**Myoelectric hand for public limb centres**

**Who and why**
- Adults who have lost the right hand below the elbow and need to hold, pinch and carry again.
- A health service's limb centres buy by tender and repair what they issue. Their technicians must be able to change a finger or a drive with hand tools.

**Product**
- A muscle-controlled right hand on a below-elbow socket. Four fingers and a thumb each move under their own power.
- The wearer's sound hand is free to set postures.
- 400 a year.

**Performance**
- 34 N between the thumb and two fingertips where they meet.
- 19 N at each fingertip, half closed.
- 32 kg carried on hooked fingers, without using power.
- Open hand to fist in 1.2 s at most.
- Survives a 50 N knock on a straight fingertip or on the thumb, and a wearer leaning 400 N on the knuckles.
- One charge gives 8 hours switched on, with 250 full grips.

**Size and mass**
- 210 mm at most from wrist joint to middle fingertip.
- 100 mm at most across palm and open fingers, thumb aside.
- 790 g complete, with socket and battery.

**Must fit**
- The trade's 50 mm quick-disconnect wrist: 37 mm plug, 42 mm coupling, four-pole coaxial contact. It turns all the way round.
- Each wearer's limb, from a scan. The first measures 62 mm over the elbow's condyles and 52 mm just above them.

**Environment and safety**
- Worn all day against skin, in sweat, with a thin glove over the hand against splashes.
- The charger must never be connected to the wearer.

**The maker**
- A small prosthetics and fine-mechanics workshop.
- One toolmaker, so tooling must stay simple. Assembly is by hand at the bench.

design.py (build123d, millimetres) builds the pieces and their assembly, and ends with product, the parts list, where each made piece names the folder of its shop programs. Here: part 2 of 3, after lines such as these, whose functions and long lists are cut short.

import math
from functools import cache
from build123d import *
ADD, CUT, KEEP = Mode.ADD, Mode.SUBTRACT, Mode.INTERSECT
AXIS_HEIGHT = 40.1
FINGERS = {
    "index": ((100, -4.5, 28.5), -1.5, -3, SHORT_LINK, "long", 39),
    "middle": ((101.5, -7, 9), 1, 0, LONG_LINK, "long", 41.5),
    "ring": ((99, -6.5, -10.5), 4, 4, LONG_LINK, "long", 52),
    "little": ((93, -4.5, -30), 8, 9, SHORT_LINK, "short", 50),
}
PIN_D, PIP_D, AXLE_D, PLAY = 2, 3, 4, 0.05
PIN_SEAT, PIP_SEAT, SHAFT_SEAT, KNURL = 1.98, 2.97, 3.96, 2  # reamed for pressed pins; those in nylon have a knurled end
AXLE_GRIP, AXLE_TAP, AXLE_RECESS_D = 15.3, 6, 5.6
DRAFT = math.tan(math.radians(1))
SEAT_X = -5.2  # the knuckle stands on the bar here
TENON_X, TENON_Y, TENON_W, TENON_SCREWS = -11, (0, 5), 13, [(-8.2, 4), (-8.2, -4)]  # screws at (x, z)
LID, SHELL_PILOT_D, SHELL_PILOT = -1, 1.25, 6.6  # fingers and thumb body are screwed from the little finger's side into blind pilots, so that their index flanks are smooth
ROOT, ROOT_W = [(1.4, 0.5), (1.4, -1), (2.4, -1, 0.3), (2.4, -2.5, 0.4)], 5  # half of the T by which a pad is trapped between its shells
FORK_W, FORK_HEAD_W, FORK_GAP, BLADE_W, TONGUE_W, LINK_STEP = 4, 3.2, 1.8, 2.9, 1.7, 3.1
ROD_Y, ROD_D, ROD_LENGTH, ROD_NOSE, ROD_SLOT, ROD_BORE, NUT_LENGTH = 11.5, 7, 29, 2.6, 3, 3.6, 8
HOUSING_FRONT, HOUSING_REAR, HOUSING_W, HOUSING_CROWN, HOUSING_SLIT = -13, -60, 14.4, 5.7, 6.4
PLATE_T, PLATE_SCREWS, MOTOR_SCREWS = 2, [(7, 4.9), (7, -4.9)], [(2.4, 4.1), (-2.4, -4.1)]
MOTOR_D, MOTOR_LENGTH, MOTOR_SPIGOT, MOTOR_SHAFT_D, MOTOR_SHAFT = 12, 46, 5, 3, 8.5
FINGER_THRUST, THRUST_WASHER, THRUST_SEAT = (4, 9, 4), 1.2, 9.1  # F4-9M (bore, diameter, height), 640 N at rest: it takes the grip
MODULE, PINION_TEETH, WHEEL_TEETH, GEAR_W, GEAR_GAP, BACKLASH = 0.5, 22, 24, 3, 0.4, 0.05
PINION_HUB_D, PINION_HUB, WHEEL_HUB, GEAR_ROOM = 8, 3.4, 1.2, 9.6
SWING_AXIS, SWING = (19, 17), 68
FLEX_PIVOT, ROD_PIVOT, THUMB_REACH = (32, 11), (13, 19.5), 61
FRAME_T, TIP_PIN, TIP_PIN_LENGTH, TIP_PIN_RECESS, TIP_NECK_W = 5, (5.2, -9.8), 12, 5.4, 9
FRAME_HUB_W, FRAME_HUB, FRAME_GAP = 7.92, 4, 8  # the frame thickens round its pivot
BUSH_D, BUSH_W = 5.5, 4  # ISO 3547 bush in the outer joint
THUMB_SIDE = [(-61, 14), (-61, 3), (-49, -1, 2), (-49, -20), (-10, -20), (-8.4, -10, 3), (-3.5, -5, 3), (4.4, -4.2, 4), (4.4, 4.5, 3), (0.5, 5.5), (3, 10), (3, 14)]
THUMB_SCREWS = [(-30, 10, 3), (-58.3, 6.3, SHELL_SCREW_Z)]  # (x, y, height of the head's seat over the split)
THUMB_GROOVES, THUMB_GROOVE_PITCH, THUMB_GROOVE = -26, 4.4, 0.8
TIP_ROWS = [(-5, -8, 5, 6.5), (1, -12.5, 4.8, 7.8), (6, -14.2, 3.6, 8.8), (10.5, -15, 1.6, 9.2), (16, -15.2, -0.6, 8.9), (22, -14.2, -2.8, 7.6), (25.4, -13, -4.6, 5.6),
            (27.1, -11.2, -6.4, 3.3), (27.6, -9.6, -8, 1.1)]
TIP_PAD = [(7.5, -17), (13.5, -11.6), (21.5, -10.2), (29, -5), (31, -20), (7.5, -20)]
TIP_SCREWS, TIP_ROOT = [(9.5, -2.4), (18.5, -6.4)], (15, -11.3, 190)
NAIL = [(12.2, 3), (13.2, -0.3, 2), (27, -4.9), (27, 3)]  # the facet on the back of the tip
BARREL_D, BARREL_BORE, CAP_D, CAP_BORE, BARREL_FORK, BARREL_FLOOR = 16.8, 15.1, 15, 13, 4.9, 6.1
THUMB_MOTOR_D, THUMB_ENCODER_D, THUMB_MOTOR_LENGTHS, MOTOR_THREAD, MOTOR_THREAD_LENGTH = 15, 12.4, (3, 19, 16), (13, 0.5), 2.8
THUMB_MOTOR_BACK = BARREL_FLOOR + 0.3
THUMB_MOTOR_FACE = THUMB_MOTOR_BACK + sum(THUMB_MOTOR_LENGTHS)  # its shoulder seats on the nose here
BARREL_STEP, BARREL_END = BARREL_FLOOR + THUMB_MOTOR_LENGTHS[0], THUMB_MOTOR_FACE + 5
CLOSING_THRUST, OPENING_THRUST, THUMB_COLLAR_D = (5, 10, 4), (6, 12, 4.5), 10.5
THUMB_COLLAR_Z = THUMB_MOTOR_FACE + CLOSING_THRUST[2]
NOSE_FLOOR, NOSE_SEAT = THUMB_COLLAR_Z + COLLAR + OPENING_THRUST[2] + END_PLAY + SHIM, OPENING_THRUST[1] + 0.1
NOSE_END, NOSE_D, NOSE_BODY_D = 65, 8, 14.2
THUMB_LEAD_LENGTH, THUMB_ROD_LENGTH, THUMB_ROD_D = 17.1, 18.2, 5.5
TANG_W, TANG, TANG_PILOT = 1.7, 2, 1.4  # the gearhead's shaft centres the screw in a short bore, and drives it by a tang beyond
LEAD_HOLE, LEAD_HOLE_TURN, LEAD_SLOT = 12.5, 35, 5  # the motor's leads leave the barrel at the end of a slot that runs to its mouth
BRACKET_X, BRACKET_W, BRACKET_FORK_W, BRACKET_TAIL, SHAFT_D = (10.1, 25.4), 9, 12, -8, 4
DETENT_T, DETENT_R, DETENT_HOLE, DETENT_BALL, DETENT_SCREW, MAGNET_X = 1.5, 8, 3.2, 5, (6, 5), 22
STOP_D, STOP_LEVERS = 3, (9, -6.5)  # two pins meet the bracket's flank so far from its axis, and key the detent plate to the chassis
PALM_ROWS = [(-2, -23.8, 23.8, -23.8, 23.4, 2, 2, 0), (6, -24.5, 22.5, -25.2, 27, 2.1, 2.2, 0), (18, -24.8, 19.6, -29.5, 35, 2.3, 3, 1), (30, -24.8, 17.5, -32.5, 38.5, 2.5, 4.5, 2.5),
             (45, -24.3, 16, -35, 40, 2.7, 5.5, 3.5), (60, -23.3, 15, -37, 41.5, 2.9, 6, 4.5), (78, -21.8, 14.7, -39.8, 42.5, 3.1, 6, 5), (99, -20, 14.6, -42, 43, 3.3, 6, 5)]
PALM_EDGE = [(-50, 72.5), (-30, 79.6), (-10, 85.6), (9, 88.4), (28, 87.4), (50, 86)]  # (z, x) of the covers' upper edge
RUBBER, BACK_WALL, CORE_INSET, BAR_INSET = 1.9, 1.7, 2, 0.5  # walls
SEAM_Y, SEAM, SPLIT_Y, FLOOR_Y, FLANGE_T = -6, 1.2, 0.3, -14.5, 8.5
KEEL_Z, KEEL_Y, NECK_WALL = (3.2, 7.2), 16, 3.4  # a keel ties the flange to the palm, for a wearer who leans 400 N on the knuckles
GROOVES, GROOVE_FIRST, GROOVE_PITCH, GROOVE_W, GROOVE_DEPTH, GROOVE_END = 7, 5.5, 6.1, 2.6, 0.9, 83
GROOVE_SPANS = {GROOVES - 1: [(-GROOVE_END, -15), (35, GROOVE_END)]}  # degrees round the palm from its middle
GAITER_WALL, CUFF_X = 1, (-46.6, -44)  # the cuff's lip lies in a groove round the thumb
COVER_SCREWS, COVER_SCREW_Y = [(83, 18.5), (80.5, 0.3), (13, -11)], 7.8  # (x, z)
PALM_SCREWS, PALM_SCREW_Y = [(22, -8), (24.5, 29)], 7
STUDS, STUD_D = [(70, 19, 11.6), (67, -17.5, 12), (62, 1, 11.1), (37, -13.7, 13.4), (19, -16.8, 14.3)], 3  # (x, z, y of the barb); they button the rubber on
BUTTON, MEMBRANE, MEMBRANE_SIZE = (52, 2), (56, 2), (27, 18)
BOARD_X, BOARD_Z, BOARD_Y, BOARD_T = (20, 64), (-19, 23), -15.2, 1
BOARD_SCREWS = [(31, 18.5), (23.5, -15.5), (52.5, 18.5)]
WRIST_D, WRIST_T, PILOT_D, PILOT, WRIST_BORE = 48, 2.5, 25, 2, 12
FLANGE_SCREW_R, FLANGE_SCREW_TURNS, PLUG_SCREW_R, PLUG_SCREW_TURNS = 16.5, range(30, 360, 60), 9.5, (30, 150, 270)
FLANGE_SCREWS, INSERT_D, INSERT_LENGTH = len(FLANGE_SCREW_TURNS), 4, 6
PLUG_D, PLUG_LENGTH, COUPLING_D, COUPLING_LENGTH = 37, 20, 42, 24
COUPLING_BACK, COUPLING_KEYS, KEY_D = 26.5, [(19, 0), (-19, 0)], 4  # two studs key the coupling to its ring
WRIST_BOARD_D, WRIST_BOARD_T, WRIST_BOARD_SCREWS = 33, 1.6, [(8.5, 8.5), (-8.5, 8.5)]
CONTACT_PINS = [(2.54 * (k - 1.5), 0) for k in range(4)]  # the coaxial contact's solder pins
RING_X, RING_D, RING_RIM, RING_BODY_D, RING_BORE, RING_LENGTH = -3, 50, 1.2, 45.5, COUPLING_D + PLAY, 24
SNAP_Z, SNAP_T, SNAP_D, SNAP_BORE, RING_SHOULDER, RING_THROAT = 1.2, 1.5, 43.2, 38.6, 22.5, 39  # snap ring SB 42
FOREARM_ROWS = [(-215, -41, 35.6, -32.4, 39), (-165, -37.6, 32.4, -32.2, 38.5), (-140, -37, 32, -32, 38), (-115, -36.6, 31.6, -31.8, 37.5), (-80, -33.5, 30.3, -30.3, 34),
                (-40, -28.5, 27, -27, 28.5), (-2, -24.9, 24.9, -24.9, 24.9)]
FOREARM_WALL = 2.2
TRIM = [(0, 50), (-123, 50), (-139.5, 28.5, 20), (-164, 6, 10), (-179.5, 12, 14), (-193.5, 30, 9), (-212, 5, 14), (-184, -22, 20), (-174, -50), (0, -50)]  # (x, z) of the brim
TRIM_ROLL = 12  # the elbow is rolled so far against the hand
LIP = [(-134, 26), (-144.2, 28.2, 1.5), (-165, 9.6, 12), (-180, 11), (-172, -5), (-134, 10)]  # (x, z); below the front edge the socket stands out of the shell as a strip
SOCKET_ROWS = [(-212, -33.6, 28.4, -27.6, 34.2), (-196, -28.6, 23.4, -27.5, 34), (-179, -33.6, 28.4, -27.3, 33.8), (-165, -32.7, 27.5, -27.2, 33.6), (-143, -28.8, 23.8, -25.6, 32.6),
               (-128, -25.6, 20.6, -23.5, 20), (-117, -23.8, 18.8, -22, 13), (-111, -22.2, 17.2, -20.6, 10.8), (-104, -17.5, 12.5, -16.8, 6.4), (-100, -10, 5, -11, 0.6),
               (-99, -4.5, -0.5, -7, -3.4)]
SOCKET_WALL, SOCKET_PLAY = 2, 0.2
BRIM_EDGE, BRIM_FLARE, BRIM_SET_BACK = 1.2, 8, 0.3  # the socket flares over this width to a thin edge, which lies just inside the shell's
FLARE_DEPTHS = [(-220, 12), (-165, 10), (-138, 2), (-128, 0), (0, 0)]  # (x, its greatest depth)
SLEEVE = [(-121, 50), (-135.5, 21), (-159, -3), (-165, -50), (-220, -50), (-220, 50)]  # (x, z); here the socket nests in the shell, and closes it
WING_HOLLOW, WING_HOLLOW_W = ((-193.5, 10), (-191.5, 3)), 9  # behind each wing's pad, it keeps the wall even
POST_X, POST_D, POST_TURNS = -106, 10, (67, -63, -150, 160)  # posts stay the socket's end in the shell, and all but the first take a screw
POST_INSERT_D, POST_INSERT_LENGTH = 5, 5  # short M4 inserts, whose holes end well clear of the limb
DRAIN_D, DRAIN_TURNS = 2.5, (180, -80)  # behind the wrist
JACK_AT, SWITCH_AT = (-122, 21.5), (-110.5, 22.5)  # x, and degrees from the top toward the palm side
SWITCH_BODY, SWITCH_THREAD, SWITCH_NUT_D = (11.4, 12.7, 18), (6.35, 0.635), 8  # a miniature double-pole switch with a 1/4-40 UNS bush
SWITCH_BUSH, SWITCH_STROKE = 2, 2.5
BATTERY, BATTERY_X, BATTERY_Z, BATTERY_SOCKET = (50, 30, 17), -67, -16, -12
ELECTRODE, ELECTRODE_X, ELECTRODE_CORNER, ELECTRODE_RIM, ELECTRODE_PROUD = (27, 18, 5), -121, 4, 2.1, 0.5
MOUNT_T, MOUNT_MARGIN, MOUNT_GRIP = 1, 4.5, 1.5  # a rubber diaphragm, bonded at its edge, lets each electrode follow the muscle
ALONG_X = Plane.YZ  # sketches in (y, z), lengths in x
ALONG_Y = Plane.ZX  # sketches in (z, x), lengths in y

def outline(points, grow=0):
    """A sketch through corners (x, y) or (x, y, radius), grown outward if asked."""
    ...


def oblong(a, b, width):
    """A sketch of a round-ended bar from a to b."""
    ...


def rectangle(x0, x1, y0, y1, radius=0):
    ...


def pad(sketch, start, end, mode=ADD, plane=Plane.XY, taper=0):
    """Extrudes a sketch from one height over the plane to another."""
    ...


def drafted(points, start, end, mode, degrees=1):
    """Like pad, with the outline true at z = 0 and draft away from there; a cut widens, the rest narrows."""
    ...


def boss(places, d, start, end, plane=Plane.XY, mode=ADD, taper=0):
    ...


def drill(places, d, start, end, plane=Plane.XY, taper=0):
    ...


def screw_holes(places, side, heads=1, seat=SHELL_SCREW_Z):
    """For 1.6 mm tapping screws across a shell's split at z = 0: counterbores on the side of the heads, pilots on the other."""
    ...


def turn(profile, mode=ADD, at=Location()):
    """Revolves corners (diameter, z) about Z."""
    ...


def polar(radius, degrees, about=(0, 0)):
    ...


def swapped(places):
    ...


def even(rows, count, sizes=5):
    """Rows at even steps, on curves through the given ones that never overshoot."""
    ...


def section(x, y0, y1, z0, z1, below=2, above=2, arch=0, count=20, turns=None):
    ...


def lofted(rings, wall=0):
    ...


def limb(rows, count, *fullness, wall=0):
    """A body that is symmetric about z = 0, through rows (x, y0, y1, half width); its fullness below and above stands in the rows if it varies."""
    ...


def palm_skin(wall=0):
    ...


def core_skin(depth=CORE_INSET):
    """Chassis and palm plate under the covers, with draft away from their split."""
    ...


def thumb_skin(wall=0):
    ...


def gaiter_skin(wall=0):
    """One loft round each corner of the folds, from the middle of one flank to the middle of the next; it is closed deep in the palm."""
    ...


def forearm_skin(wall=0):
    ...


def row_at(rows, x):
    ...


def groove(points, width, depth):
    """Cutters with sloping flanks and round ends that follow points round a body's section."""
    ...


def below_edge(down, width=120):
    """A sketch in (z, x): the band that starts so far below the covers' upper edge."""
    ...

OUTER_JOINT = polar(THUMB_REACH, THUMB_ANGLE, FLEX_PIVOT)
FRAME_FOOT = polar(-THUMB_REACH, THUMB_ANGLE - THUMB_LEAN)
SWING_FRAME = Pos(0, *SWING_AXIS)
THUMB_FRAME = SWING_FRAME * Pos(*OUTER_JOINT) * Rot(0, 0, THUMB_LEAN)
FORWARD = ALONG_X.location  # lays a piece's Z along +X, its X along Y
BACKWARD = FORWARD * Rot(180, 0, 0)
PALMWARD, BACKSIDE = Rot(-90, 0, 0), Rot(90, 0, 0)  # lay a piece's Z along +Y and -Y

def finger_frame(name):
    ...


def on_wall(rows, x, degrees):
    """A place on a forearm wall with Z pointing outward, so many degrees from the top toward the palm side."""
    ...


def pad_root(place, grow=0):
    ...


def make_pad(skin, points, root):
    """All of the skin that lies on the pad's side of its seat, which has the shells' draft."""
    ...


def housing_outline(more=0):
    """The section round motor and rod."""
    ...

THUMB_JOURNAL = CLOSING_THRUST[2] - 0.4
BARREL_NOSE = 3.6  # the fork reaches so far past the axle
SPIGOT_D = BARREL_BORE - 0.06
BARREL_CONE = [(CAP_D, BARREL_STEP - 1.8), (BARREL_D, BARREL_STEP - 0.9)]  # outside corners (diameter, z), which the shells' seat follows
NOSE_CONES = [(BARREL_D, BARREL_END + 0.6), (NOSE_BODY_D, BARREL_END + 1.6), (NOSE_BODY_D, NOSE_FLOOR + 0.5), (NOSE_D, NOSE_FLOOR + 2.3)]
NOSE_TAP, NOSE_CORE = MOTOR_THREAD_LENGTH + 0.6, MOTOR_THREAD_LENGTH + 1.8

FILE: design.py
def make_thumb_barrel():
    """Z runs back from the outer joint. It slides over the motor without turning, and the leads run in its slot."""
    fork = Rot(0, 0, -LEAD_HOLE_TURN)
    with BuildPart() as part:
        turn([(0, -BARREL_NOSE), (CAP_D - 1, -BARREL_NOSE), (CAP_D, 0.5 - BARREL_NOSE), *BARREL_CONE, (BARREL_D, BARREL_END), (BARREL_BORE, BARREL_END),
              (BARREL_BORE, BARREL_STEP), (CAP_BORE, BARREL_STEP), (CAP_BORE, BARREL_FLOOR), (0, BARREL_FLOOR)])
        pad(fork * rectangle(-8, 8, -TIP_NECK_W / 2 - 0.1, TIP_NECK_W / 2 + 0.1), -BARREL_NOSE, BARREL_FORK, CUT)
        drill([(0, 0)], AXLE_D, -8, 8, Plane(fork * PALMWARD))
        pad(oblong((0, LEAD_HOLE), (0, BARREL_END + 3), LEAD_SLOT), -BARREL_D, -4, CUT, ALONG_X)
    return part.part


def make_thumb_nose():
    """Butts on the barrel, takes the gearhead's threaded spigot up to its shoulder, holds the shim and the opening bearing, and guides the rod."""
    face, (d, pitch) = THUMB_MOTOR_FACE, MOTOR_THREAD
    with BuildPart() as part:
        turn([(d, face), (SPIGOT_D - 0.6, face), (SPIGOT_D, face + 0.3), (SPIGOT_D, BARREL_END), (BARREL_D, BARREL_END), *NOSE_CONES,
              (NOSE_D, NOSE_END - 0.3), (NOSE_D - 0.6, NOSE_END), (THUMB_ROD_D, NOSE_END), (THUMB_ROD_D, NOSE_FLOOR),
              (NOSE_SEAT, NOSE_FLOOR), (NOSE_SEAT, face + NOSE_CORE), (d - pitch, face + NOSE_CORE), (d - pitch, face + NOSE_TAP), (d, face + NOSE_TAP)])
    return part.part


def frame_outline():
    x, y = FRAME_FOOT
    return outline([(x - 3.6, y + 3.5, 3), (x - 3.6, y - 3.5, 3), (-4, -14, 10), (8.2, -12.6, 2.5), (8.2, -6.5, 2), (3.9, -3, 2.2), (3.9, 3.9, 3.8),
                    (-3.9, 3.9, 3.8), (-3.9, -9, 2.2), (-50.5, -12.4, 10)])


FRAME_WINDOW, FRAME_WINDOW_D = (-0.2, -6.8), 3.5
FRAME_HOLES = [((0, 0), BUSH_D - 0.03), (FRAME_FOOT, PIP_D + 0.03), (TIP_PIN, PIN_SEAT)]


def make_thumb_frame():
    step = FRAME_FOOT[0] + FRAME_HUB
    with BuildPart() as part:
        pad(frame_outline(), -FRAME_HUB_W / 2, FRAME_HUB_W / 2)
        for way in (1, -1):
            pad(outline([(step, way * FRAME_T / 2, 1), (20, way * FRAME_T / 2), (20, way * 6), (step, way * 6)]), -30, 30, CUT, Plane.XZ)
        for place, d in [*FRAME_HOLES, (FRAME_WINDOW, FRAME_WINDOW_D)]:
            drill([place], d, -5, 5)
    return part.part


def thumb_core(side):
    """The barrel's seat, the room round the motor's leads, the gap in which the frame lies, and the screws' pilots."""
    with BuildPart() as part:
        add(thumb_skin(1.7))
        pad(outline([(-50, -20), (-10.8, -20), (-10.8, -3), (-22, -3), (-22, 5), (-40, 5), (-40, -3), (-50, -3)]), -14, 14, KEEP)
        turn([(0, -6), (CAP_D + 0.1, -6), *[(d + 0.1, z - 0.1) for d, z in BARREL_CONE], *[(d + 0.1, z + 0.1) for d, z in NOSE_CONES], (NOSE_D + 0.1, NOSE_END), (0, NOSE_END)], ADD, BACKWARD)
        pad(rectangle(-56, 5.5, -22, 0), -FRAME_T / 2 - 0.4, FRAME_T / 2 + 0.4)
        pad(oblong((0, -9), (0, 8), TIP_NECK_W + 0.6), 0.5, 14, plane=ALONG_Y)  # notch over the barrel's cap
        if side != LID:
            for x, y, seat in THUMB_SCREWS:
                boss([(x, y)], SHELL_PILOT_D, 0, side * (SHELL_PILOT - seat))
    return part.part


def make_thumb_shell(side, cored=True):
    """The lid's side takes the screws' heads, the other their threads."""
    core = thumb_core(side)
    with BuildPart() as grooves:
        for k in range(4):
            x = THUMB_GROOVES - k * THUMB_GROOVE_PITCH
            pad(oblong((x, 5.2), (x - 0.8, -0.4 - 1.1 * k), 3.8), side * 13, side * 7, taper=12)
        pad(rectangle(*CUFF_X, -20, 20), -14, 14)  # for the gaiter's lip
        add(thumb_skin(THUMB_GROOVE), mode=CUT)
    with BuildPart() as part:
        add(thumb_skin())
        drafted(THUMB_SIDE, 0, side * 14, KEEP)
        add(grooves.part, mode=CUT)
        drill([(0, 0)], AXLE_RECESS_D, 0, side * 12)
        if side == LID:
            for x, y, seat in THUMB_SCREWS:
                screw_holes([(x, y)], side, LID, seat)
            x, y, seat = THUMB_SCREWS[0]
            pad(oblong((x, y), (x, y + 3), 3.3), side * 12, side * seat, CUT, taper=1)  # opens the counterbore where its wall would feather
        if cored:
            add(core, mode=CUT)
    return part.part


def make_thumb_body():
    return make_thumb_shell(-LID)


def make_thumb_body_lid():
    return make_thumb_shell(LID)


@cache
def tip_skin():
    return limb(TIP_ROWS, 24, 2.3, 3)


def tip_core(side):
    """The beds of the frame and the pad's root, and a hollow."""
    with BuildPart() as part:
        pad(outline([(-6, 7), (-6, -18), (4.2, -18), (4.2, -13.2), (8.4, -12.8, 2.5), (8.4, -6.3, 2), (4.2, -2.8), (4.2, 7)]), 0, side * FRAME_T / 2)
        pad(oblong((9.6, -7), (13.2, -5.4), 4), 0, side * 6.2, taper=6)
        pad(pad_root(TIP_ROOT, 0.05), 0, side * (ROOT_W / 2 + 0.05))
    return part.part


def make_tip_shell(side, cored=True, drilled=True):
    core = tip_core(side)
    with BuildPart() as part:
        add(tip_skin())
        drafted([(-4.4, 4.4, 4.3), (-4.4, -4.4, 4.3), (2, -4.4, 1), (2, -14, 3), (6, -18), (34, -18), (34, 8), (4, 8), (1, 4.4)], 0, side * 11, KEEP)
        drafted(TIP_PAD, 0, side * 11, CUT)
        drafted([(-6, 9), (-6, -7), (2, -7), (5.6, -5, 3), (5.6, 9)], side * TIP_NECK_W / 2, side * 11, CUT)
        drafted(NAIL, 0, side * 11, CUT)
        pad(oblong(TIP_PIN, polar(6, 215, TIP_PIN), TIP_PIN_RECESS), side * 11, side * TIP_PIN_LENGTH / 2, CUT, taper=5)
        screw_holes(TIP_SCREWS, side)
        drill(TIP_SCREWS, 3, -12, -4.6, taper=1)
        if cored:
            add(core, mode=CUT)
        if drilled:
            drill([(0, 0)], AXLE_D, -11, 11)
            drill([TIP_PIN], PIN_SEAT, -11, 11)
    return part.part


def make_thumb_tip():
    return make_tip_shell(-1)


def make_thumb_tip_lid():
    return make_tip_shell(1)


def make_thumb_pad():
    return make_pad(tip_skin(), TIP_PAD, TIP_ROOT)


TONGUE_FROM, FORK_FROM, FORK_CORNER = 14.4, 27.6, (23.5, 5)  # where the bracket thins for the rod's clevis, and opens and widens for the frame
DETENT_TAP = 6.5


def bracket_outline():
    rear, front = BRACKET_X
    return outline([(rear, BRACKET_TAIL, 1), (front, BRACKET_TAIL, 1), (front, 6, 2.2), (35.6, 7.5, 3.2), (35.6, TONGUE_FROM, 3.2), (16, TONGUE_FROM, 2.2),
                    (16, ROD_PIVOT[1] + 3, 2.9), (rear, ROD_PIVOT[1] + 3, 2.9)])


def make_thumb_bracket():
    (rear, front), (x, y) = BRACKET_X, FORK_CORNER
    with BuildPart() as part:
        pad(bracket_outline(), -BRACKET_FORK_W / 2, BRACKET_FORK_W / 2)
        for way in (1, -1):
            pad(outline([(5, -10), (40, -10), (40, y), (x, y), (x, 30), (5, 30)]), way * BRACKET_W / 2, way * 7, CUT)
            pad(rectangle(5, 22, TONGUE_FROM, 30), way * BLADE_W / 2, way * 7, CUT)
        pad(rectangle(FORK_FROM, 40, 0, 20), -FRAME_GAP / 2, FRAME_GAP / 2, CUT)
        drill([FLEX_PIVOT], PIP_SEAT, -7, 7)
        drill([ROD_PIVOT], PIN_D + PLAY, -5, 5)
        drill([(0, 0)], SHAFT_D + PLAY, rear, front, ALONG_X)
        drill([(DETENT_R, 0)], DETENT_BALL + 0.1, rear, FORK_FROM, ALONG_X)
        drill([(DETENT_R, 0)], DETENT_SCREW[0], FORK_FROM - DETENT_TAP, FORK_FROM, ALONG_X)
        drill([(0, MAGNET_X)], 3.05, BRACKET_TAIL, BRACKET_TAIL + 2, ALONG_Y)
    return part.part


def detent_outline():
    """In (y, z) about the swing axis, with the thumb opposed along +y."""
    return outline([(-4.5, -4, 2), (0.5, -11.8, 3), (12.3, -9.8, 4), (12.3, 0, 8), (9.5, 7.3, 8), (3.5, 11.1, 4), (-1, 9.5, 3), (-4.5, 3, 2)])


STOP_PINS = [polar(lever, angle, polar((BRACKET_W + STOP_D) / 2, angle - 90)) for lever, angle in zip(STOP_LEVERS, (0, SWING))]
DETENT_HOLES = [((0, 0), SHAFT_D + PLAY), *[(polar(DETENT_R, angle), DETENT_HOLE) for angle in (0, SWING)], *[(place, STOP_D) for place in STOP_PINS]]


def make_detent_plate():
    with BuildPart() as part:
        pad(detent_outline(), 0, DETENT_T)
        for place, d in DETENT_HOLES:
            drill([place], d, 0, DETENT_T)
    return part.part


DETENT_X = BRACKET_X[0] - 0.1 - DETENT_T
BALL_X = DETENT_X + DETENT_T + math.sqrt(DETENT_BALL**2 - DETENT_HOLE**2) / 2
DETENT_SPRING = dict(wire=0.9, outer=4.8, coils=5, free=11, fitted=8.4)  # 58 N on the greased ball, which climbs at 40 degrees: the thumb lets go at 0.6 N m
DETENT_SPRING_X = BALL_X + math.sqrt(DETENT_BALL**2 - (DETENT_SPRING["outer"] - 2 * DETENT_SPRING["wire"]) ** 2) / 2
DETENT_SCREW_X = DETENT_SPRING_X + DETENT_SPRING["fitted"]


def make_detent_spring():
    with BuildPart() as part:
        boss([(0, 0)], DETENT_SPRING["outer"], 0, DETENT_SPRING["fitted"])
        drill([(0, 0)], DETENT_SPRING["outer"] - 2 * DETENT_SPRING["wire"], 0, DETENT_SPRING["fitted"])
    return part.part


# ---------------------------------------------------------------- palm
def upright(name):
    """The finger's frame without its arch: Y is the way in which the palm's moulds open."""
    return finger_frame(name) * Rot(-FINGERS[name][2], 0, 0)


def channel(name, sketch, x0, x1, half, level, way):
    """A room of that section along the finger, which opens with draft toward way * Y from the section's level."""
    arch, bounds = FINGERS[name][2], sketch.bounding_box()
    floor = (bounds.min if way > 0 else bounds.max).X - 2 * way
    walls = []
    for side in (1, -1):
        start = polar(side * half, arch + 90, polar(level, arch))
        walls.append([start, polar(24 * way, side * way * max(1, side * way * arch), start)])
    with BuildPart() as part:
        pad(Rot(0, 0, arch) * sketch + outline(walls[0] + walls[1][::-1]), x0 - 1, x1 + 1, plane=Plane(upright(name) * FORWARD))
        pad(outline([(x0, floor), (x1, floor), (x1 + 25 * DRAFT, floor + 40 * way), (x0 - 25 * DRAFT, floor + 40 * way)]), -20, 20, KEEP, Plane(upright(name)))
    return part.part


RIB_ENDS = [(-5, 34), (26, 35), (26, 56), (-5, 56)]  # (z, x); here the channels run together


def actuator_rooms(way):
    """Seats for the four actuators and rooms for their gears; way is 1 in the chassis and -1 in the palm plate."""
    rear, gear = HOUSING_REAR - PLATE_T, MODULE * (2 + (PINION_TEETH if way > 0 else WHEEL_TEETH)) + 0.6
    rooms = [(housing_outline(PLAY), rear, HOUSING_FRONT if way > 0 else 0, HOUSING_W / 2 + 0.15, 0 if way > 0 else 8.2),
             (oblong((0, 0), (ROD_Y, 0), gear), HOUSING_REAR - GEAR_ROOM, rear + 0.3, gear / 2 + 0.1, 0 if way > 0 else ROD_Y)]
    channels = [channel(name, *room, way) for name in FINGERS for room in rooms]
    with BuildPart() as part:
        pad(outline(RIB_ENDS), way * 2, way * -9, plane=ALONG_Y, taper=1)
        add(channels)
    return part.part


def tie_bar():
    """Crosses the thumb's bay, in (z, x); the thumb's lead is tied to it."""
    return rectangle(KEEL_Z[1] - 1, 30, TIE_BAR_X, TIE_BAR_X + 2.2)


def chassis_core():
    """All that the palm side of the mould sinks into the chassis: channels, the knuckles' slots, and pockets that keep its walls even."""
    slots = [channel(name, rectangle(*TENON_Y, -2, 2), TENON_X, SEAT_X + 1, TENON_W / 2 + 0.1, TENON_Y[0], 1) for name in FINGERS]
    rooms = actuator_rooms(1)
    with BuildPart() as part:
        for pocket in (rectangle(-30, -12.5, FLANGE_T, 21, 2), rectangle(-9.9, KEEL_Z[0] - 0.1, FLANGE_T, 27.2, 1.5), rectangle(20, 40, 10, 23, 2)):
            pad(pocket, SPLIT_Y, FLOOR_Y + 3.5, plane=ALONG_Y, taper=1)
        add(palm_skin(CORE_INSET + NECK_WALL), mode=KEEP)
        drill(swapped(COVER_SCREWS[2:] + PALM_SCREWS), 5.6, FLOOR_Y, 3, ALONG_Y, 1)
        pad(tie_bar(), 1, FLOOR_Y, CUT, ALONG_Y, -0.7)
        drill(swapped(BOARD_SCREWS[1:2]), 5.4, FLOOR_Y, -7, ALONG_Y, 1)
        for name in FINGERS:
            lean = 4 * math.sin(math.radians(FINGERS[name][2]))
            for z0, z1 in [(-1.5 - lean, 1.5 - lean), (6.3 - max(lean, 0), 8.7), (-8.7, -6.3 - min(lean, 0))][:2 if name == "little" else 3]:
                pad(rectangle(z0, z1, -10.6, -7.2, 0.6), 10, -12, plane=Plane(upright(name) * ALONG_Y.location), taper=0.7)
        add(palm_skin(CORE_INSET + 2.4), mode=KEEP)
        add([rooms, *slots])
        boss(swapped(PALM_SCREWS), 1.75, SPLIT_Y - 7, SPLIT_Y + 1, ALONG_Y)
        boss([(32.6, 27.2)], 2.6, SPLIT_Y + 1, -6.5, ALONG_Y, taper=2)
    return part.part


def edge_band(down, width, y0, y1, mode):
    """Like a pad of below_edge, narrowing with draft from y0 to y1."""
    less = abs(y1 - y0) * DRAFT
    loft([ALONG_Y.offset(y0) * below_edge(down, width), ALONG_Y.offset(y1) * below_edge(down + less, width - 2 * less)], ruled=True, mode=mode, clean=False)


def thumb_lug(points, x0, x1):
    """An outline in (y, z) about the swing axis, with draft on both faces."""
    with BuildPart() as part:
        pad(outline(points), x0 - 1, x1 + 1, plane=Plane(SWING_FRAME * FORWARD))
        pad(rectangle(0, 30, x0, x1), SPLIT_Y, 34, KEEP, ALONG_Y, 0.6)
    return part.part


HALL_Y = BRACKET_TAIL - 3.2  # under the magnet in the bracket's tail, when the thumb is opposed
HALL_PLACE = SWING_FRAME * Pos(MAGNET_X, HALL_Y, 0) * PALMWARD
THUMB_BAY = [(KEEL_Z[1] - 0.25, FLANGE_T - 0.4, 2), (19, FLANGE_T - 0.4, 2), (24, 14, 2), (24, 25.5, 2), (KEEL_Z[1] - 0.25, 25.5, 2)]  # (z, x); the thumb's leads pass here
WRIST_BAY = [(-6, FLANGE_T - 0.4, 2), (KEEL_Z[0] + 0.25, FLANGE_T - 0.4, 2), (KEEL_Z[0] + 0.25, 22, 2), (-3, 22, 2), (-3, 18, 1), (-6, 18, 1)]  # and the wrist's here
RIB_PINS = [(29.2, -14.2), (55, -16.7), (60, -17.1), (59, 19.2), (64, 19.2)]  # (x, z); they core the roots of the ribs
FLANGE_POCKETS = {0: 19, 60: 20.8, 120: 20.8, 180: 20.4, 240: 20.4, 300: 20.2}  # turn: outer radius
SHAFT_X, SHAFT_LENGTH, TIE_BAR_X = 5.4, 24, 13.6
# Holes that are drilled in the chassis: a place whose Z points into the hole, diameter and depth
CHASSIS_HOLES = [*[(finger_frame(name) * Pos(x, TENON_Y[0], z) * BACKSIDE, 1.75, 6.9) for name in FINGERS for x, z in TENON_SCREWS],
                 *[(Pos(x, SPLIT_Y, z) * BACKSIDE, 2.2, 16) for x, z in COVER_SCREWS],
                 *[(SWING_FRAME * Pos(SHAFT_X - 1, *place) * FORWARD, STOP_D, 5) for place in STOP_PINS]]


def flange_core():
    """Pilot, bore and the inserts' holes in the wrist flange, with a pocket between each two that keeps its walls even."""
    with BuildPart() as part:
        boss([(0, 0)], WRIST_D, -1, 0, ALONG_X)
        boss([(0, 0)], PILOT_D + 0.1, 0, PILOT + 0.3, ALONG_X)
        boss([(0, 0)], PILOT_D - 0.5, 0, FLANGE_T - 4, ALONG_X, taper=1)
        boss([(0, 0)], WRIST_BORE - 0.6, 0, FLANGE_T + 0.5, ALONG_X, taper=1)
        boss([polar(FLANGE_SCREW_R, a) for a in FLANGE_SCREW_TURNS], INSERT_D, 0, INSERT_LENGTH + 1, ALONG_X)
        for a, radius in FLANGE_POCKETS.items():
            corners = [(*polar(PILOT_D / 2 + 1, a), 2), (*polar(radius, a - 21), 1), (*polar(radius, a), 10), (*polar(radius, a + 21), 1)]
            pad(outline(corners), 0, FLANGE_T - 3, plane=ALONG_X, taper=1)
    return part.part


def make_chassis(drilled=True):
    foot, flank = SPLIT_Y - SWING_AXIS[0] - 1, KEEL_Z[1] - SWING_AXIS[1] - 3
    lugs = [thumb_lug([(foot, flank), (13, flank + 0.6, 6), (13, -2.4, 3), (4.6, 3.8, 5), (foot, 4.2)], SHAFT_X - 0.2, DETENT_X),
            thumb_lug([(foot, flank), (KEEL_Y - SWING_AXIS[0], flank + 0.3), (4.6, -4.2, 4), (4.6, 4.2, 4), (foot, 8)], BRACKET_X[1], SHAFT_X + SHAFT_LENGTH + 0.3),
            thumb_lug([(foot, -2.6), (HALL_Y, -2.4), (HALL_Y, 2.4), (foot, 2.6)], MAGNET_X - 2.4, BRACKET_X[1] + 1)]  # rear, front, Hall switch's post
    cores = [chassis_core(), flange_core()]
    with BuildPart() as bar:  # carries the knuckles, and takes the actuators' pull
        add(palm_skin(BAR_INSET))
        edge_band(-20.2, 20, SPLIT_Y, -30, KEEP)
        pad(rectangle(-37, 40, 60, 110), 1, -30, KEEP, ALONG_Y, 1)
    with BuildPart() as part:
        add(core_skin())
        pad(outline([(0, -30), (FLANGE_T - 0.8, -30), (FLANGE_T - 0.5, FLOOR_Y), (98, FLOOR_Y), (98, SPLIT_Y), (FLANGE_T - 0.2, SPLIT_Y), (FLANGE_T - 0.6, 30), (0, 30)]), -50, 50, KEEP)
        edge_band(-1.2, 120, 30, -30, KEEP)
        add(bar.part)
        edge_band(-0.9, 21, -30, -9.5, CUT)  # way for the motors' leads
        boss(swapped(COVER_SCREWS[:2]), 4.6, -9, FLOOR_Y, ALONG_Y, taper=1)
        boss(swapped(BOARD_SCREWS), 4.6, BOARD_Y, FLOOR_Y + 0.5, ALONG_Y)
        for bay in (THUMB_BAY, WRIST_BAY):
            pad(outline(bay), -16, SPLIT_Y, CUT, ALONG_Y, 1)
        pad(rectangle(*KEEL_Z, FLANGE_T - 2, SHAFT_X + SHAFT_LENGTH), SPLIT_Y, KEEL_Y, plane=ALONG_Y, taper=1)
        for z0, z1, x1, y in ((-8.5, 6, 28.4, FLOOR_Y + 1.5), (KEEL_Z[1] - 0.8, 26.2, 28.1, -3.5), (18, 31, 27.8, -9)):  # pockets; the first clears the wrist socket's pins
            pad(rectangle(z0, z1, 24, x1, 1), -16, y, CUT, ALONG_Y, 1)
        drill(swapped(RIB_PINS), 2.6, FLOOR_Y - 1, -9.5, ALONG_Y, 2)
        for name in FINGERS:
            across = Plane(upright(name) * ALONG_Y.location)
            pad(rectangle(*{"index": (-10, 14), "middle": (-14, 14)}.get(name, (-14, 10)), SEAT_X - 20 * DRAFT, 12), -20, 10, CUT, across, 1)
            if name in ("middle", "ring"):  # these two reach the floor
                pad(rectangle(-3.4, 3.4, HOUSING_REAR - PLATE_T - 0.3, -25), -9, -4, CUT, across)
        add(lugs)
        add(cores, mode=CUT)
        pad(tie_bar(), SPLIT_Y, SPLIT_Y - 2.6, plane=ALONG_Y)
        drill(swapped(BOARD_SCREWS), 1.75, BOARD_Y, BOARD_Y + 7, ALONG_Y)
        if drilled:
            drill([(0, 0)], SHAFT_SEAT, 2, 31, Plane(SWING_FRAME * FORWARD))
            for place, d, depth in CHASSIS_HOLES:
                turn([(0, 0), (d, 0), (d, depth), (0, depth + 0.3 * d)], CUT, place)
    return part.part


def palm_plate_room():
    """It leaves two saddles over the actuators, a wall round the thumb, and the screws' bosses."""
    with BuildPart() as part:
        add(core_skin(CORE_INSET + 2.4))
        edge_band(5, 120, SPLIT_Y - 1, 30, KEEP)
        for rib in (rectangle(-50, 50, 45, 49), rectangle(-1.6, 50, -5, 35.6)):
            pad(rib, 24, -1, CUT, ALONG_Y, 1)
        drill(swapped(COVER_SCREWS + PALM_SCREWS[:1]), 8, 24, -1, ALONG_Y, 1)
        for x, z, y in STUDS:
            boss([(z, x)], STUD_D + 2, y - 3, y, ALONG_Y, taper=1)
    return part.part


def make_palm_plate(cored=True):
    """Holds the actuators in their channels, covers their gears and carries the rubber."""
    cores = [palm_plate_room(), actuator_rooms(-1)]
    with BuildPart() as part:
        add(core_skin())
        edge_band(1.5, 120, SPLIT_Y, 30, KEEP)
        pad(outline([(-50, -5), (50, -5), (50, 21.6), (26.2, 21.6), (26.2, 33), (1, 33, 2), (1, FLANGE_T + 0.6), (-50, FLANGE_T + 0.6)]), 30, 0, CUT, ALONG_Y, 1)
        drill(swapped(COVER_SCREWS), 2.2, 0, 30, ALONG_Y)
        drill(swapped(PALM_SCREWS), 2.4, 0, 30, ALONG_Y)
        drill(swapped(COVER_SCREWS), 4.5, 22, COVER_SCREW_Y, ALONG_Y, 1)
        drill(swapped(PALM_SCREWS), 4.9, 22, PALM_SCREW_Y, ALONG_Y, 1)
        for x, z, y in STUDS:
            drill([(z, x)], STUD_D, y, 22, ALONG_Y)
        if cored:
            add(cores, mode=CUT)
    return part.part


def palm_cover_bounds():
    """The rubber reaches to the side seams and the upper edge, with an ear on each side."""
    with BuildPart() as part:
        pad(below_edge(0), SEAM_Y + SEAM / 2, 70, plane=ALONG_Y)
        for z0, z1, top in ((36, 50, 90.5), (-50, -36, 80.5)):
            pad(rectangle(60, top, SEAM_Y + SEAM / 2, 6), z0, z1)
        pad(rectangle(-60, 0.1, -20, 80), -60, 60, CUT)
    return part.part

def ribbed_palm():
    """The last groove runs up to the gaiter's foot from both sides."""
    rows, edge, cutters = even(PALM_ROWS, 60), even(PALM_EDGE, 60), []
    for row in range(GROOVES):
        down = GROOVE_FIRST + row * GROOVE_PITCH
        for first, last in GROOVE_SPANS.get(row, [(-GROOVE_END, GROOVE_END)]):
            steps = round((last - first) / 3)
            turns = [first + (last - first) * k / steps for k in range(steps + 1)]
            ring = section(*row_at(rows, 85 - down), turns=turns)
            cutters += groove([section(*row_at(rows, row_at(edge, point.Z)[1] - down), turns=turns)[k] for k, point in enumerate(ring)], GROOVE_W, GROOVE_DEPTH)
    with BuildPart() as part:
        add(palm_skin())
        add(cutters, mode=CUT)
    return part.part


def cover_studs():
    """They pull through the palm plate, so that the rubber peels back off the screws."""
    with BuildPart() as part:
        for x, z, y in STUDS:
            turn([(0, -1.6), (STUD_D - 0.6, -1.6), (STUD_D + 0.8, -0.4), (STUD_D + 0.8, 0), (STUD_D, 0), (STUD_D, 2.6), (0, 2.6)], ADD, Pos(x, y, z) * PALMWARD)
    return part.part


def cover_skin():
    ribbed = ribbed_palm()
    with BuildPart() as part:
        add(ribbed)
        add(gaiter_skin())
    return part.part


def cover_room():
    """The room for the palm and under the folds, and the thumb's own section at the cuff, whose lip grips its groove."""
    with BuildPart() as cuff:
        pad(rectangle(-21, 20, -20, 20), CUFF_X[0] + 0.1, 0, plane=ALONG_X)
        pad(rectangle(-22, 0, -FRAME_T / 2 - 1, FRAME_T / 2 + 1), -50, 0, CUT, ALONG_X)
        add(thumb_skin(THUMB_GROOVE + 0.1), mode=CUT)
    with BuildPart() as part:
        add(gaiter_skin(GAITER_WALL))
        add(THUMB_FRAME * cuff.part, mode=CUT)
        add(palm_skin(RUBBER))
    return part.part


def make_palm_cover():
    """The ribbed palm and the thumb's gaiter are one moulding."""
    skin, room, bounds, studs = cover_skin(), cover_room(), palm_cover_bounds(), cover_studs()
    with BuildPart() as part:
        add(skin)
        add(bounds, mode=KEEP)
        add(room, mode=CUT)
        add(studs)
    return part.part


def membrane_outline(more=0):
    with BuildSketch(mode=Mode.PRIVATE) as sketch:
        with Locations(*swapped([MEMBRANE])):
            Ellipse(MEMBRANE_SIZE[1] / 2 + more, MEMBRANE_SIZE[0] / 2 + more)
    return sketch.sketch


def make_back_cover():
    with BuildPart() as room:
        add(palm_skin(BACK_WALL))
        drill(swapped(COVER_SCREWS), 6.1, -30, FLOOR_Y, ALONG_Y, 1)
    with BuildPart() as recess:
        pad(membrane_outline(0.2), -30, -15, plane=ALONG_Y)
        add(palm_skin(0.6), mode=CUT)
    with BuildPart() as part:
        add(palm_skin())
        pad(below_edge(0), -30, SEAM_Y - SEAM / 2, KEEP, ALONG_Y)
        pad(rectangle(-10, 0.1, -40, 40), -60, 60, CUT)
        add([room.part, recess.part], mode=CUT)
        drill(swapped([BUTTON]), 10, -30, -15, ALONG_Y)
        drill(swapped(COVER_SCREWS), 3, FLOOR_Y - 3.4, FLOOR_Y, ALONG_Y)
    return part.part


BUTTON_TOP = BOARD_Y - BOARD_T - 2.45  # 0.55 clear of the switch


def make_button_membrane():
    with BuildPart() as part:
        add(palm_skin(-0.3))
        pad(membrane_outline(), -30, -15, KEEP, ALONG_Y)
        add(palm_skin(0.55), mode=CUT)
        boss(swapped([BUTTON]), 4, -23.9, BUTTON_TOP, ALONG_Y, taper=3)
    return part.part


# ---------------------------------------------------------------- wrist and forearm
def make_wrist_plate():
    with BuildPart() as part:
        turn([(WRIST_BORE, -WRIST_T), (WRIST_D - 0.8, -WRIST_T), (WRIST_D, 0.4 - WRIST_T), (WRIST_D, 0), (PILOT_D, 0), (PILOT_D, PILOT - 0.4), (PILOT_D - 0.8, PILOT), (WRIST_BORE, PILOT)])
        drill([polar(PLUG_SCREW_R, a) for a in PLUG_SCREW_TURNS], 3, -WRIST_T, PILOT)
        with Locations(Pos(0, 0, -WRIST_T) * Rot(180, 0, 0)):
            with Locations(*[polar(FLANGE_SCREW_R, -a) for a in FLANGE_SCREW_TURNS]):
                CounterSinkHole(1.7, 3.4, counter_sink_angle=90)
    return part.part


RING_GROOVES = (6, 11, 16)  # key it into the bond


def make_lamination_ring():
    """Z runs from the rim's face into the forearm."""
    with BuildPart() as part:
        turn([(RING_BORE + 0.8, 0), (RING_D, 0), (RING_D, RING_RIM), (RING_BODY_D, RING_RIM), (RING_BODY_D, RING_LENGTH - 0.5), (RING_BODY_D - 1, RING_LENGTH),
              (RING_THROAT, RING_LENGTH), (RING_THROAT, RING_SHOULDER), (RING_BORE, RING_SHOULDER), (RING_BORE, 0.4)])
        drill([(0, 0)], SNAP_D, SNAP_Z, SNAP_Z + SNAP_T + 0.1)
        for z in RING_GROOVES:
            turn([(RING_BODY_D - 1, z), (RING_D, z), (RING_D, z + 2), (RING_BODY_D - 1, z + 2)], CUT)
        pad(oblong(*COUPLING_KEYS, KEY_D), RING_SHOULDER - 1, RING_LENGTH, CUT)
    return part.part


JACK_PLACE = on_wall(FOREARM_ROWS, *JACK_AT) * Pos(0, 0, -0.5)
SWITCH_PLACE = on_wall(FOREARM_ROWS, *SWITCH_AT) * Pos(0, 0, -0.5)
POST_PLACES = [on_wall(FOREARM_ROWS, POST_X, degrees) * Pos(0, 0, -0.3) for degrees in POST_TURNS]
SOCKET_SCREW_PLACES = POST_PLACES[1:]
ELECTRODE_PLACES = [Pos(0, 0, 1) * on_wall(SOCKET_ROWS, ELECTRODE_X, 90 * side) * Rot(0, 12, 14 * side) * Pos(0, 0, -ELECTRODE_PROUD) for side in (1, -1)]
PANEL, SOCKET_PAD = 1.6, 2.9
ELBOW = Plane(Rot(TRIM_ROLL, 0, 0) * Plane.XZ.location)  # the plane in which the arm bends


def switch_outline(more=0):
    half_length, half_width = (size / 2 + more for size in SWITCH_BODY[:2])
    return rectangle(-half_length, half_length, -half_width, half_width, 0.5)


def make_forearm_shell():
    front = RING_X - RING_RIM
    with BuildPart() as room:
        add(forearm_skin(FOREARM_WALL))
        pad(rectangle(-40, 40, -40, 40), RING_X - RING_LENGTH, 0, CUT, ALONG_X)
        for y in (-11, 11):  # rails under the battery
            pad(rectangle(y - 2.5, y + 2.5, -40, BATTERY_Z), BATTERY_X - BATTERY[0] / 2, BATTERY_X + BATTERY[0] / 2, CUT, ALONG_X)
    with BuildPart() as part:
        add(forearm_skin())
        pad(outline(TRIM), -60, 60, KEEP, ELBOW)
        pad(rectangle(-40, 40, -40, 40), front, 5, CUT, ALONG_X)
        add(room.part, mode=CUT)
        drill([(0, 0)], RING_BODY_D + 0.2, RING_X - RING_LENGTH - 1, 0, ALONG_X)
        for place, d, seat in ((JACK_PLACE, 8.1, 11.2), (SWITCH_PLACE, SWITCH_THREAD[0] + 0.15, SWITCH_NUT_D + 0.4)):
            drill([(0, 0)], d, -5, 2, Plane(place))
            drill([(0, 0)], seat, 0, 2, Plane(place))
        drill([(0, 0)], 12.7, -5, -PANEL, Plane(JACK_PLACE))
        pad(switch_outline(0.3), -5, -PANEL, CUT, Plane(SWITCH_PLACE))
        for place in POST_PLACES:
            boss([(0, 0)], POST_D + 2, -SOCKET_PAD, -1.2, Plane(place))
        for place in SOCKET_SCREW_PLACES:
            drill([(0, 0)], 4.3, -5, 2, Plane(place))
            drill([(0, 0)], 8.1, 0, 2, Plane(place))
        for degrees in DRAIN_TURNS:
            drill([(0, 0)], DRAIN_D, -3.5, 2, Plane(on_wall(FOREARM_ROWS, RING_X - RING_LENGTH - 1, degrees)))
    return part.part


def electrode_outline(more=0):
    half_length, half_width = (size / 2 + more for size in ELECTRODE[:2])
    return rectangle(-half_length, half_length, -half_width, half_width, ELECTRODE_CORNER + more)


def socket_rings():
    """The room for the limb, which opens like a bell toward the trim line."""
    trim, shell_rows, rings = outline(TRIM).face(), even(FOREARM_ROWS, 60), []
    for row in even(SOCKET_ROWS, 44):
        x, y0, y1, z0, z1 = row_at(shell_rows, row[0])
        wall, ring = FOREARM_WALL + SOCKET_PLAY + BRIM_EDGE, []
        for point, edge in zip(section(*row, count=48), section(x, y0 + wall, y1 - wall, z0 + wall, z1 - wall, count=48)):
            place = Vector(*list(ELBOW.to_local_coords(edge))[:2])
            inside = trim.outer_wire().distance_to(place) * (1 if trim.is_inside(place) else -1)
            share = (1 + math.cos(math.pi * min(max((inside + 1) / (BRIM_FLARE + 1), 0), 1))) / 2
            ring.append(point + (edge - point) * share * min(1, row_at(FLARE_DEPTHS, x)[1] / (edge - point).length))
        rings.append(ring)
    return rings


def make_inner_socket():
    plain, room = [section(*row) for row in even(SOCKET_ROWS, 30)], lofted(socket_rings())
    ahead = [[point + Vector(SOCKET_WALL * (i / 29) ** 16, 0, 0) for point in ring] for i, ring in enumerate(plain)]  # gives the closed end its wall
    with BuildPart() as cup:
        add(lofted(ahead, -SOCKET_WALL))
        pad(outline(SLEEVE, -0.5) - oblong(*WING_HOLLOW, WING_HOLLOW_W + 1), -60, 60, CUT, ELBOW)
    with BuildPart() as part:
        add(forearm_skin(FOREARM_WALL + SOCKET_PLAY))
        pad(outline(SLEEVE) - oblong(*WING_HOLLOW, WING_HOLLOW_W), -60, 60, KEEP, ELBOW)
        add(cup.part)
        pad(outline(TRIM, -BRIM_SET_BACK) + outline(LIP), -60, 60, KEEP, ELBOW)
        for place in POST_PLACES:
            boss([(0, 0)], POST_D, -SOCKET_PAD - 24, -SOCKET_PAD, Plane(place))
        for place in SOCKET_SCREW_PLACES:
            drill([(0, 0)], POST_INSERT_D, -SOCKET_PAD - POST_INSERT_LENGTH - 1, 0, Plane(place))
        for place in ELECTRODE_PLACES:
            pad(electrode_outline(MOUNT_MARGIN + 0.2), -6, ELECTRODE_RIM + 0.1, plane=Plane(place))
            pad(electrode_outline(MOUNT_MARGIN + 0.3), ELECTRODE_RIM, ELECTRODE[2], CUT, Plane(place))
            pad(electrode_outline(0.5), -8, ELECTRODE[2], CUT, Plane(place))
        add(room, mode=CUT)
    return part.part


def make_electrode_mount():
    with BuildPart() as part:
        pad(electrode_outline(MOUNT_MARGIN), 0, MOUNT_T)
        pad(electrode_outline(-MOUNT_GRIP), 0, MOUNT_T, CUT)
    return part.part


# ---------------------------------------------------------------- bought parts
def make_screw(d, length, head_d, head, drive="hex", point=0.3):
    with BuildPart() as part:
        turn([(0, -length), (max(d - 2 * point, 0.4), -length), (d, point - length), (d, 0), (head_d, 0), (head_d, head), (0, head)])
        fillet(part.edges().filter_by(GeomType.CIRCLE).sort_by(Axis.Z)[-1], 0.2 if head >= d else 0.7 * head)
        with BuildSketch(Plane.XY.offset(head)):
            if drive == "hex":
                RegularPolygon(0.36 * d, 6)
            else:
                Rectangle(0.55 * head_d, 0.25 * d)
                Rectangle(0.25 * d, 0.55 * head_d)
        extrude(amount=-0.65 * head, mode=CUT)
    return part.part


def make_tapping_screw(d, length):
    return make_screw(d, length, 1.9 * d, 0.83 * d, "cross", 0.8 * d)


def make_sunk_screw(d, length, head_d):
    with BuildPart() as part:
        turn([(0, -length), (d - 0.4, -length), (d, 0.2 - length), (d, (d - head_d) / 2), (head_d, 0), (0, 0)])
        with BuildSketch():
            RegularPolygon(0.36 * d, 6)
        extrude(amount=-0.4 * d, mode=CUT)
    return part.part


def make_dowel(d, length, knurl=0, lead_in=None):
    with BuildPart() as part:
        boss([(0, 0)], d, 0, length)
        chamfer(part.edges().filter_by(GeomType.CIRCLE), lead_in or d / 10)
        if knurl:
            boss([(0, 0)], d + 0.05, length - knurl, length - 0.5)
    return part.part


def make_set_screw(d, length, point):
    with BuildPart() as part:
        turn([(0, -length), (d - 2 * point, -length), (d, point - length), (d, 0), (0, 0)])
        with BuildSketch():
            RegularPolygon(d / 4, 6)
        extrude(amount=-0.4 * length, mode=CUT)
    return part.part


def make_sleeve(bore, d, z0, z1):
    with BuildPart() as part:
        turn([(bore, z0), (d, z0), (d, z1), (bore, z1)])
    return part.part


def make_shaft_washer(bore, d, height):
    """The turning half of a thrust ball bearing, with the balls and their cage."""
    return make_sleeve(bore, d - 0.2, 0, height - THRUST_WASHER - 0.02)


def make_housing_washer(bore, d, height):
    return make_sleeve(bore + 0.2, d, height - THRUST_WASHER, height)


def make_nut(d, flats, height):
    with BuildPart() as part:
        with BuildSketch():
            RegularPolygon(flats / 2, 6, major_radius=False)
            Circle(d / 2, mode=CUT)
        extrude(amount=height)
    return part.part


def make_finger_motor():
    """Gearhead, motor and encoder; the face is at z = 0 and the shaft points to -Z."""
    with BuildPart() as part:
        turn([(MOTOR_SHAFT_D + 0.06, -1), (MOTOR_SPIGOT - 0.1, -1), (MOTOR_SPIGOT - 0.1, 0), (MOTOR_D, 0), (MOTOR_D, 13), (11.4, 13), (11.4, 13.6), (MOTOR_D, 13.6),
              (MOTOR_D, 40), (11.6, 40), (11.6, MOTOR_LENGTH), (0, MOTOR_LENGTH), (0, 6), (MOTOR_SHAFT_D + 0.06, 6)])
        drill(MOTOR_SCREWS, 1.6, 0, 4)
    return part.part


SHAFT_FLAT = MOTOR_SHAFT_D / 2 - 0.3


def make_finger_motor_shaft():
    with BuildPart() as part:
        boss([(0, 0)], MOTOR_SHAFT_D, -MOTOR_SHAFT, 5.95)
        pad(rectangle(SHAFT_FLAT, 3, -3, 3), -MOTOR_SHAFT, -3, CUT)
    return part.part


def make_thumb_motor():
    """The gearhead's threaded spigot is hollow, and seats the closing bearing."""
    (encoder, motor, _), back, face, seat, bore = THUMB_MOTOR_LENGTHS, THUMB_MOTOR_BACK, THUMB_MOTOR_FACE, CLOSING_THRUST[1] + 0.1, MOTOR_SHAFT_D + 0.06
    head = back + encoder + motor
    with BuildPart() as part:
        turn([(0, back), (THUMB_ENCODER_D, back), (THUMB_ENCODER_D, back + encoder), (THUMB_MOTOR_D, back + encoder), (THUMB_MOTOR_D, head - 0.3), (THUMB_MOTOR_D - 0.6, head),
              (THUMB_MOTOR_D, head + 0.3), (THUMB_MOTOR_D, face), (MOTOR_THREAD[0], face), (MOTOR_THREAD[0], face + MOTOR_THREAD_LENGTH), (seat, face + MOTOR_THREAD_LENGTH),
              (seat, face), (bore, face), (bore, face - 6), (0, face - 6)])
    return part.part


def make_thumb_motor_shaft():
    root = THUMB_COLLAR_Z - THUMB_JOURNAL + TANG_PILOT - 0.2
    with BuildPart() as part:
        boss([(0, 0)], MOTOR_SHAFT_D, THUMB_MOTOR_FACE - 5.95, root + TANG)
        for way in (1, -1):
            pad(rectangle(-2, 2, way * (TANG_W / 2 - 0.02), way * 2), root, root + TANG, CUT)
    return part.part


def make_ball():
    with BuildPart() as part:
        Sphere(DETENT_BALL / 2)
    return part.part


def make_block(length, width, height, radius):
    with BuildPart() as part:
        pad(rectangle(-length / 2, length / 2, -width / 2, width / 2, radius), 0, height)
    return part.part


def make_battery():
    with BuildPart() as part:
        add(make_block(*BATTERY, 3))
        pad(Pos(BATTERY_SOCKET, 0) * rectangle(-1.85, 1.85, -3.35, 3.35), BATTERY[2] - 6.1, BATTERY[2], CUT)  # Nano-Fit, 2 pins
    return part.part


def make_electrode():
    """Its three contacts face the skin at z = 0; the groove behind its rim buttons into the mount."""
    with BuildPart() as part:
        pad(electrode_outline(), 0, ELECTRODE_RIM)
        fillet(part.edges().group_by(Axis.Z)[0], 1.2)
        pad(electrode_outline(-MOUNT_GRIP), ELECTRODE_RIM, ELECTRODE_RIM + MOUNT_T)
        pad(electrode_outline(0.5 - MOUNT_GRIP), ELECTRODE_RIM + MOUNT_T, ELECTRODE[2])
        for x in (-8.5, 0, 8.5):
            pad(rectangle(x - 2.2, x + 2.2, -6, 6, 1), -0.6, 0)
    return part.part


def make_wrist_plug():
    """The hand's half: Z runs from the wrist plate into the forearm."""
    with BuildPart() as part:
        turn([(0, -1), (WRIST_BORE - 0.1, -1), (WRIST_BORE - 0.1, 0), (PLUG_D, 0), (PLUG_D, 12), (PLUG_D - 3, 12), (PLUG_D - 3, 16), (PLUG_D, 16), (PLUG_D, PLUG_LENGTH - 1),
              (PLUG_D - 2, PLUG_LENGTH), (7.1, PLUG_LENGTH), (7.1, 3), (0, 3)])
        with Locations((0, 0, 14)):
            with PolarLocations(PLUG_D / 2 - 1.7, 20):
                Sphere(1.6)
        places = [polar(PLUG_SCREW_R, -a) for a in PLUG_SCREW_TURNS]
        drill(places, 3.4, 0, PLUG_LENGTH)
        drill(places, 6, 6, PLUG_LENGTH)
    return part.part


def make_wrist_coupling():
    """The socket's half with its coaxial contact pin; Z as for the plug."""
    front, floor, back = SNAP_Z + SNAP_T + 0.05 - WRIST_T - RING_X, PLUG_LENGTH + 0.05, COUPLING_LENGTH - 1
    with BuildPart() as part:
        turn([(PLUG_D + 1, front), (COUPLING_D, front), (COUPLING_D, back - 0.5), (COUPLING_D - 1, back), (0, back), (0, 4), (7, 4), (7, floor), (PLUG_D + 0.1, floor),
              (PLUG_D + 0.1, front + 0.5)])
        boss(COUPLING_KEYS, KEY_D - PLAY, back - 1, back + 1.5)
        boss(WRIST_BOARD_SCREWS, 4.5, back, COUPLING_BACK)
        drill(WRIST_BOARD_SCREWS, 2, COUPLING_BACK - 4, COUPLING_BACK)
        boss(CONTACT_PINS, 0.9, back, COUPLING_BACK + WRIST_BOARD_T + 1)
    return part.part


def make_wrist_board():
    with BuildPart() as part:
        boss([(0, 0)], WRIST_BOARD_D, 0, WRIST_BOARD_T)
        drill(WRIST_BOARD_SCREWS, 2.2, 0, WRIST_BOARD_T)
        drill(CONTACT_PINS, 1, 0, WRIST_BOARD_T)
    return part.part


def make_snap_ring():
    with BuildPart() as part:
        add(make_sleeve(SNAP_BORE, SNAP_D, 0, SNAP_T))
        pad(rectangle(0, SNAP_D, -3, 3), 0, SNAP_T, CUT)
    return part.part


def make_charge_socket():
    with BuildPart() as part:
        turn([(0, -13), (6.5, -13), (6.5, -8), (8, -8), (8, 0), (10, 0), (10, 2), (5.6, 2), (5.6, -7.5), (2, -7.5), (2, 0), (0, 0)])
    return part.part


def make_power_switch():
    top = SWITCH_BUSH + SWITCH_STROKE + 0.7
    with BuildPart() as part:
        pad(switch_outline(), -PANEL - SWITCH_BODY[2], -PANEL)
        turn([(0, -PANEL), (SWITCH_THREAD[0], -PANEL), (SWITCH_THREAD[0], SWITCH_BUSH), (4.2, SWITCH_BUSH), (4.2, top - 0.4), (3.4, top), (0, top)])
    return part.part


def board_outline():
    """In (x, z) of the hand."""
    return rectangle(*BOARD_X, *BOARD_Z, 0.8)


def make_control_board():
    with BuildPart() as part:
        pad(board_outline(), 0, BOARD_T)
        drill(BOARD_SCREWS, 2.5, 0, BOARD_T)
    return part.part


# ---------------------------------------------------------------- places
HAND = Pos(0, 0, AXIS_HEIGHT) * Rot(0, 0, 180)
FLIP = Rot(180, 0, 0)
BRACKET, THUMB = HAND * SWING_FRAME, HAND * THUMB_FRAME
THUMB_DRIVE = THUMB * BACKWARD
BARREL = THUMB_DRIVE * Rot(0, 0, LEAD_HOLE_TURN)
THUMB_ROD = THUMB_DRIVE * Pos(0, 0, math.dist(ROD_PIVOT, OUTER_JOINT))
THUMB_SCREW = THUMB_DRIVE * Pos(0, 0, THUMB_COLLAR_Z)
BOARD = HAND * Pos(0, BOARD_Y, 0) * BACKSIDE
WRIST = HAND * Pos(-WRIST_T, 0, 0) * BACKWARD
WRIST_BOARD = WRIST * Pos(0, 0, COUPLING_BACK)


def at(frame, x=0, y=0, z=0):
    return [round(v, 4) for v in (frame * Pos(x, y, z)).position]


def way(frame, x=0, y=0, z=0):
    return [round(v, 6) for v in ((frame * Pos(x, y, z)).position - frame.position).normalized()]


def copies(name, count, first=1):
    return [f"{name}-{k}" for k in range(first, first + count)]


def put(names, frame=None, x=0, y=0, z=0, travel=30):
    step = {"put": [names] if isinstance(names, str) else names}
    return step | {"from": way(frame, x, y, z), "travel": travel} if frame else step


def from_inside(name, place):
    """In at the forearm's brim, then out to its wall."""
    return {"put": [name], "path": [[20 * v for v in way(HAND * place, z=-1)], [120 * v for v in way(HAND, -1)]]}


def hinge(name, on, moves, frame, **more):
    return {"name": name, "type": "hinge", "on": on, "moves": moves, "at": at(frame), "axis": way(frame, z=1), **more}


def thread(male, d, pitch, z0, z1, x=0, y=0):
    return {"male": male, "d": d, "pitch": pitch, "from": [x, y, z0], "to": [x, y, z1]}
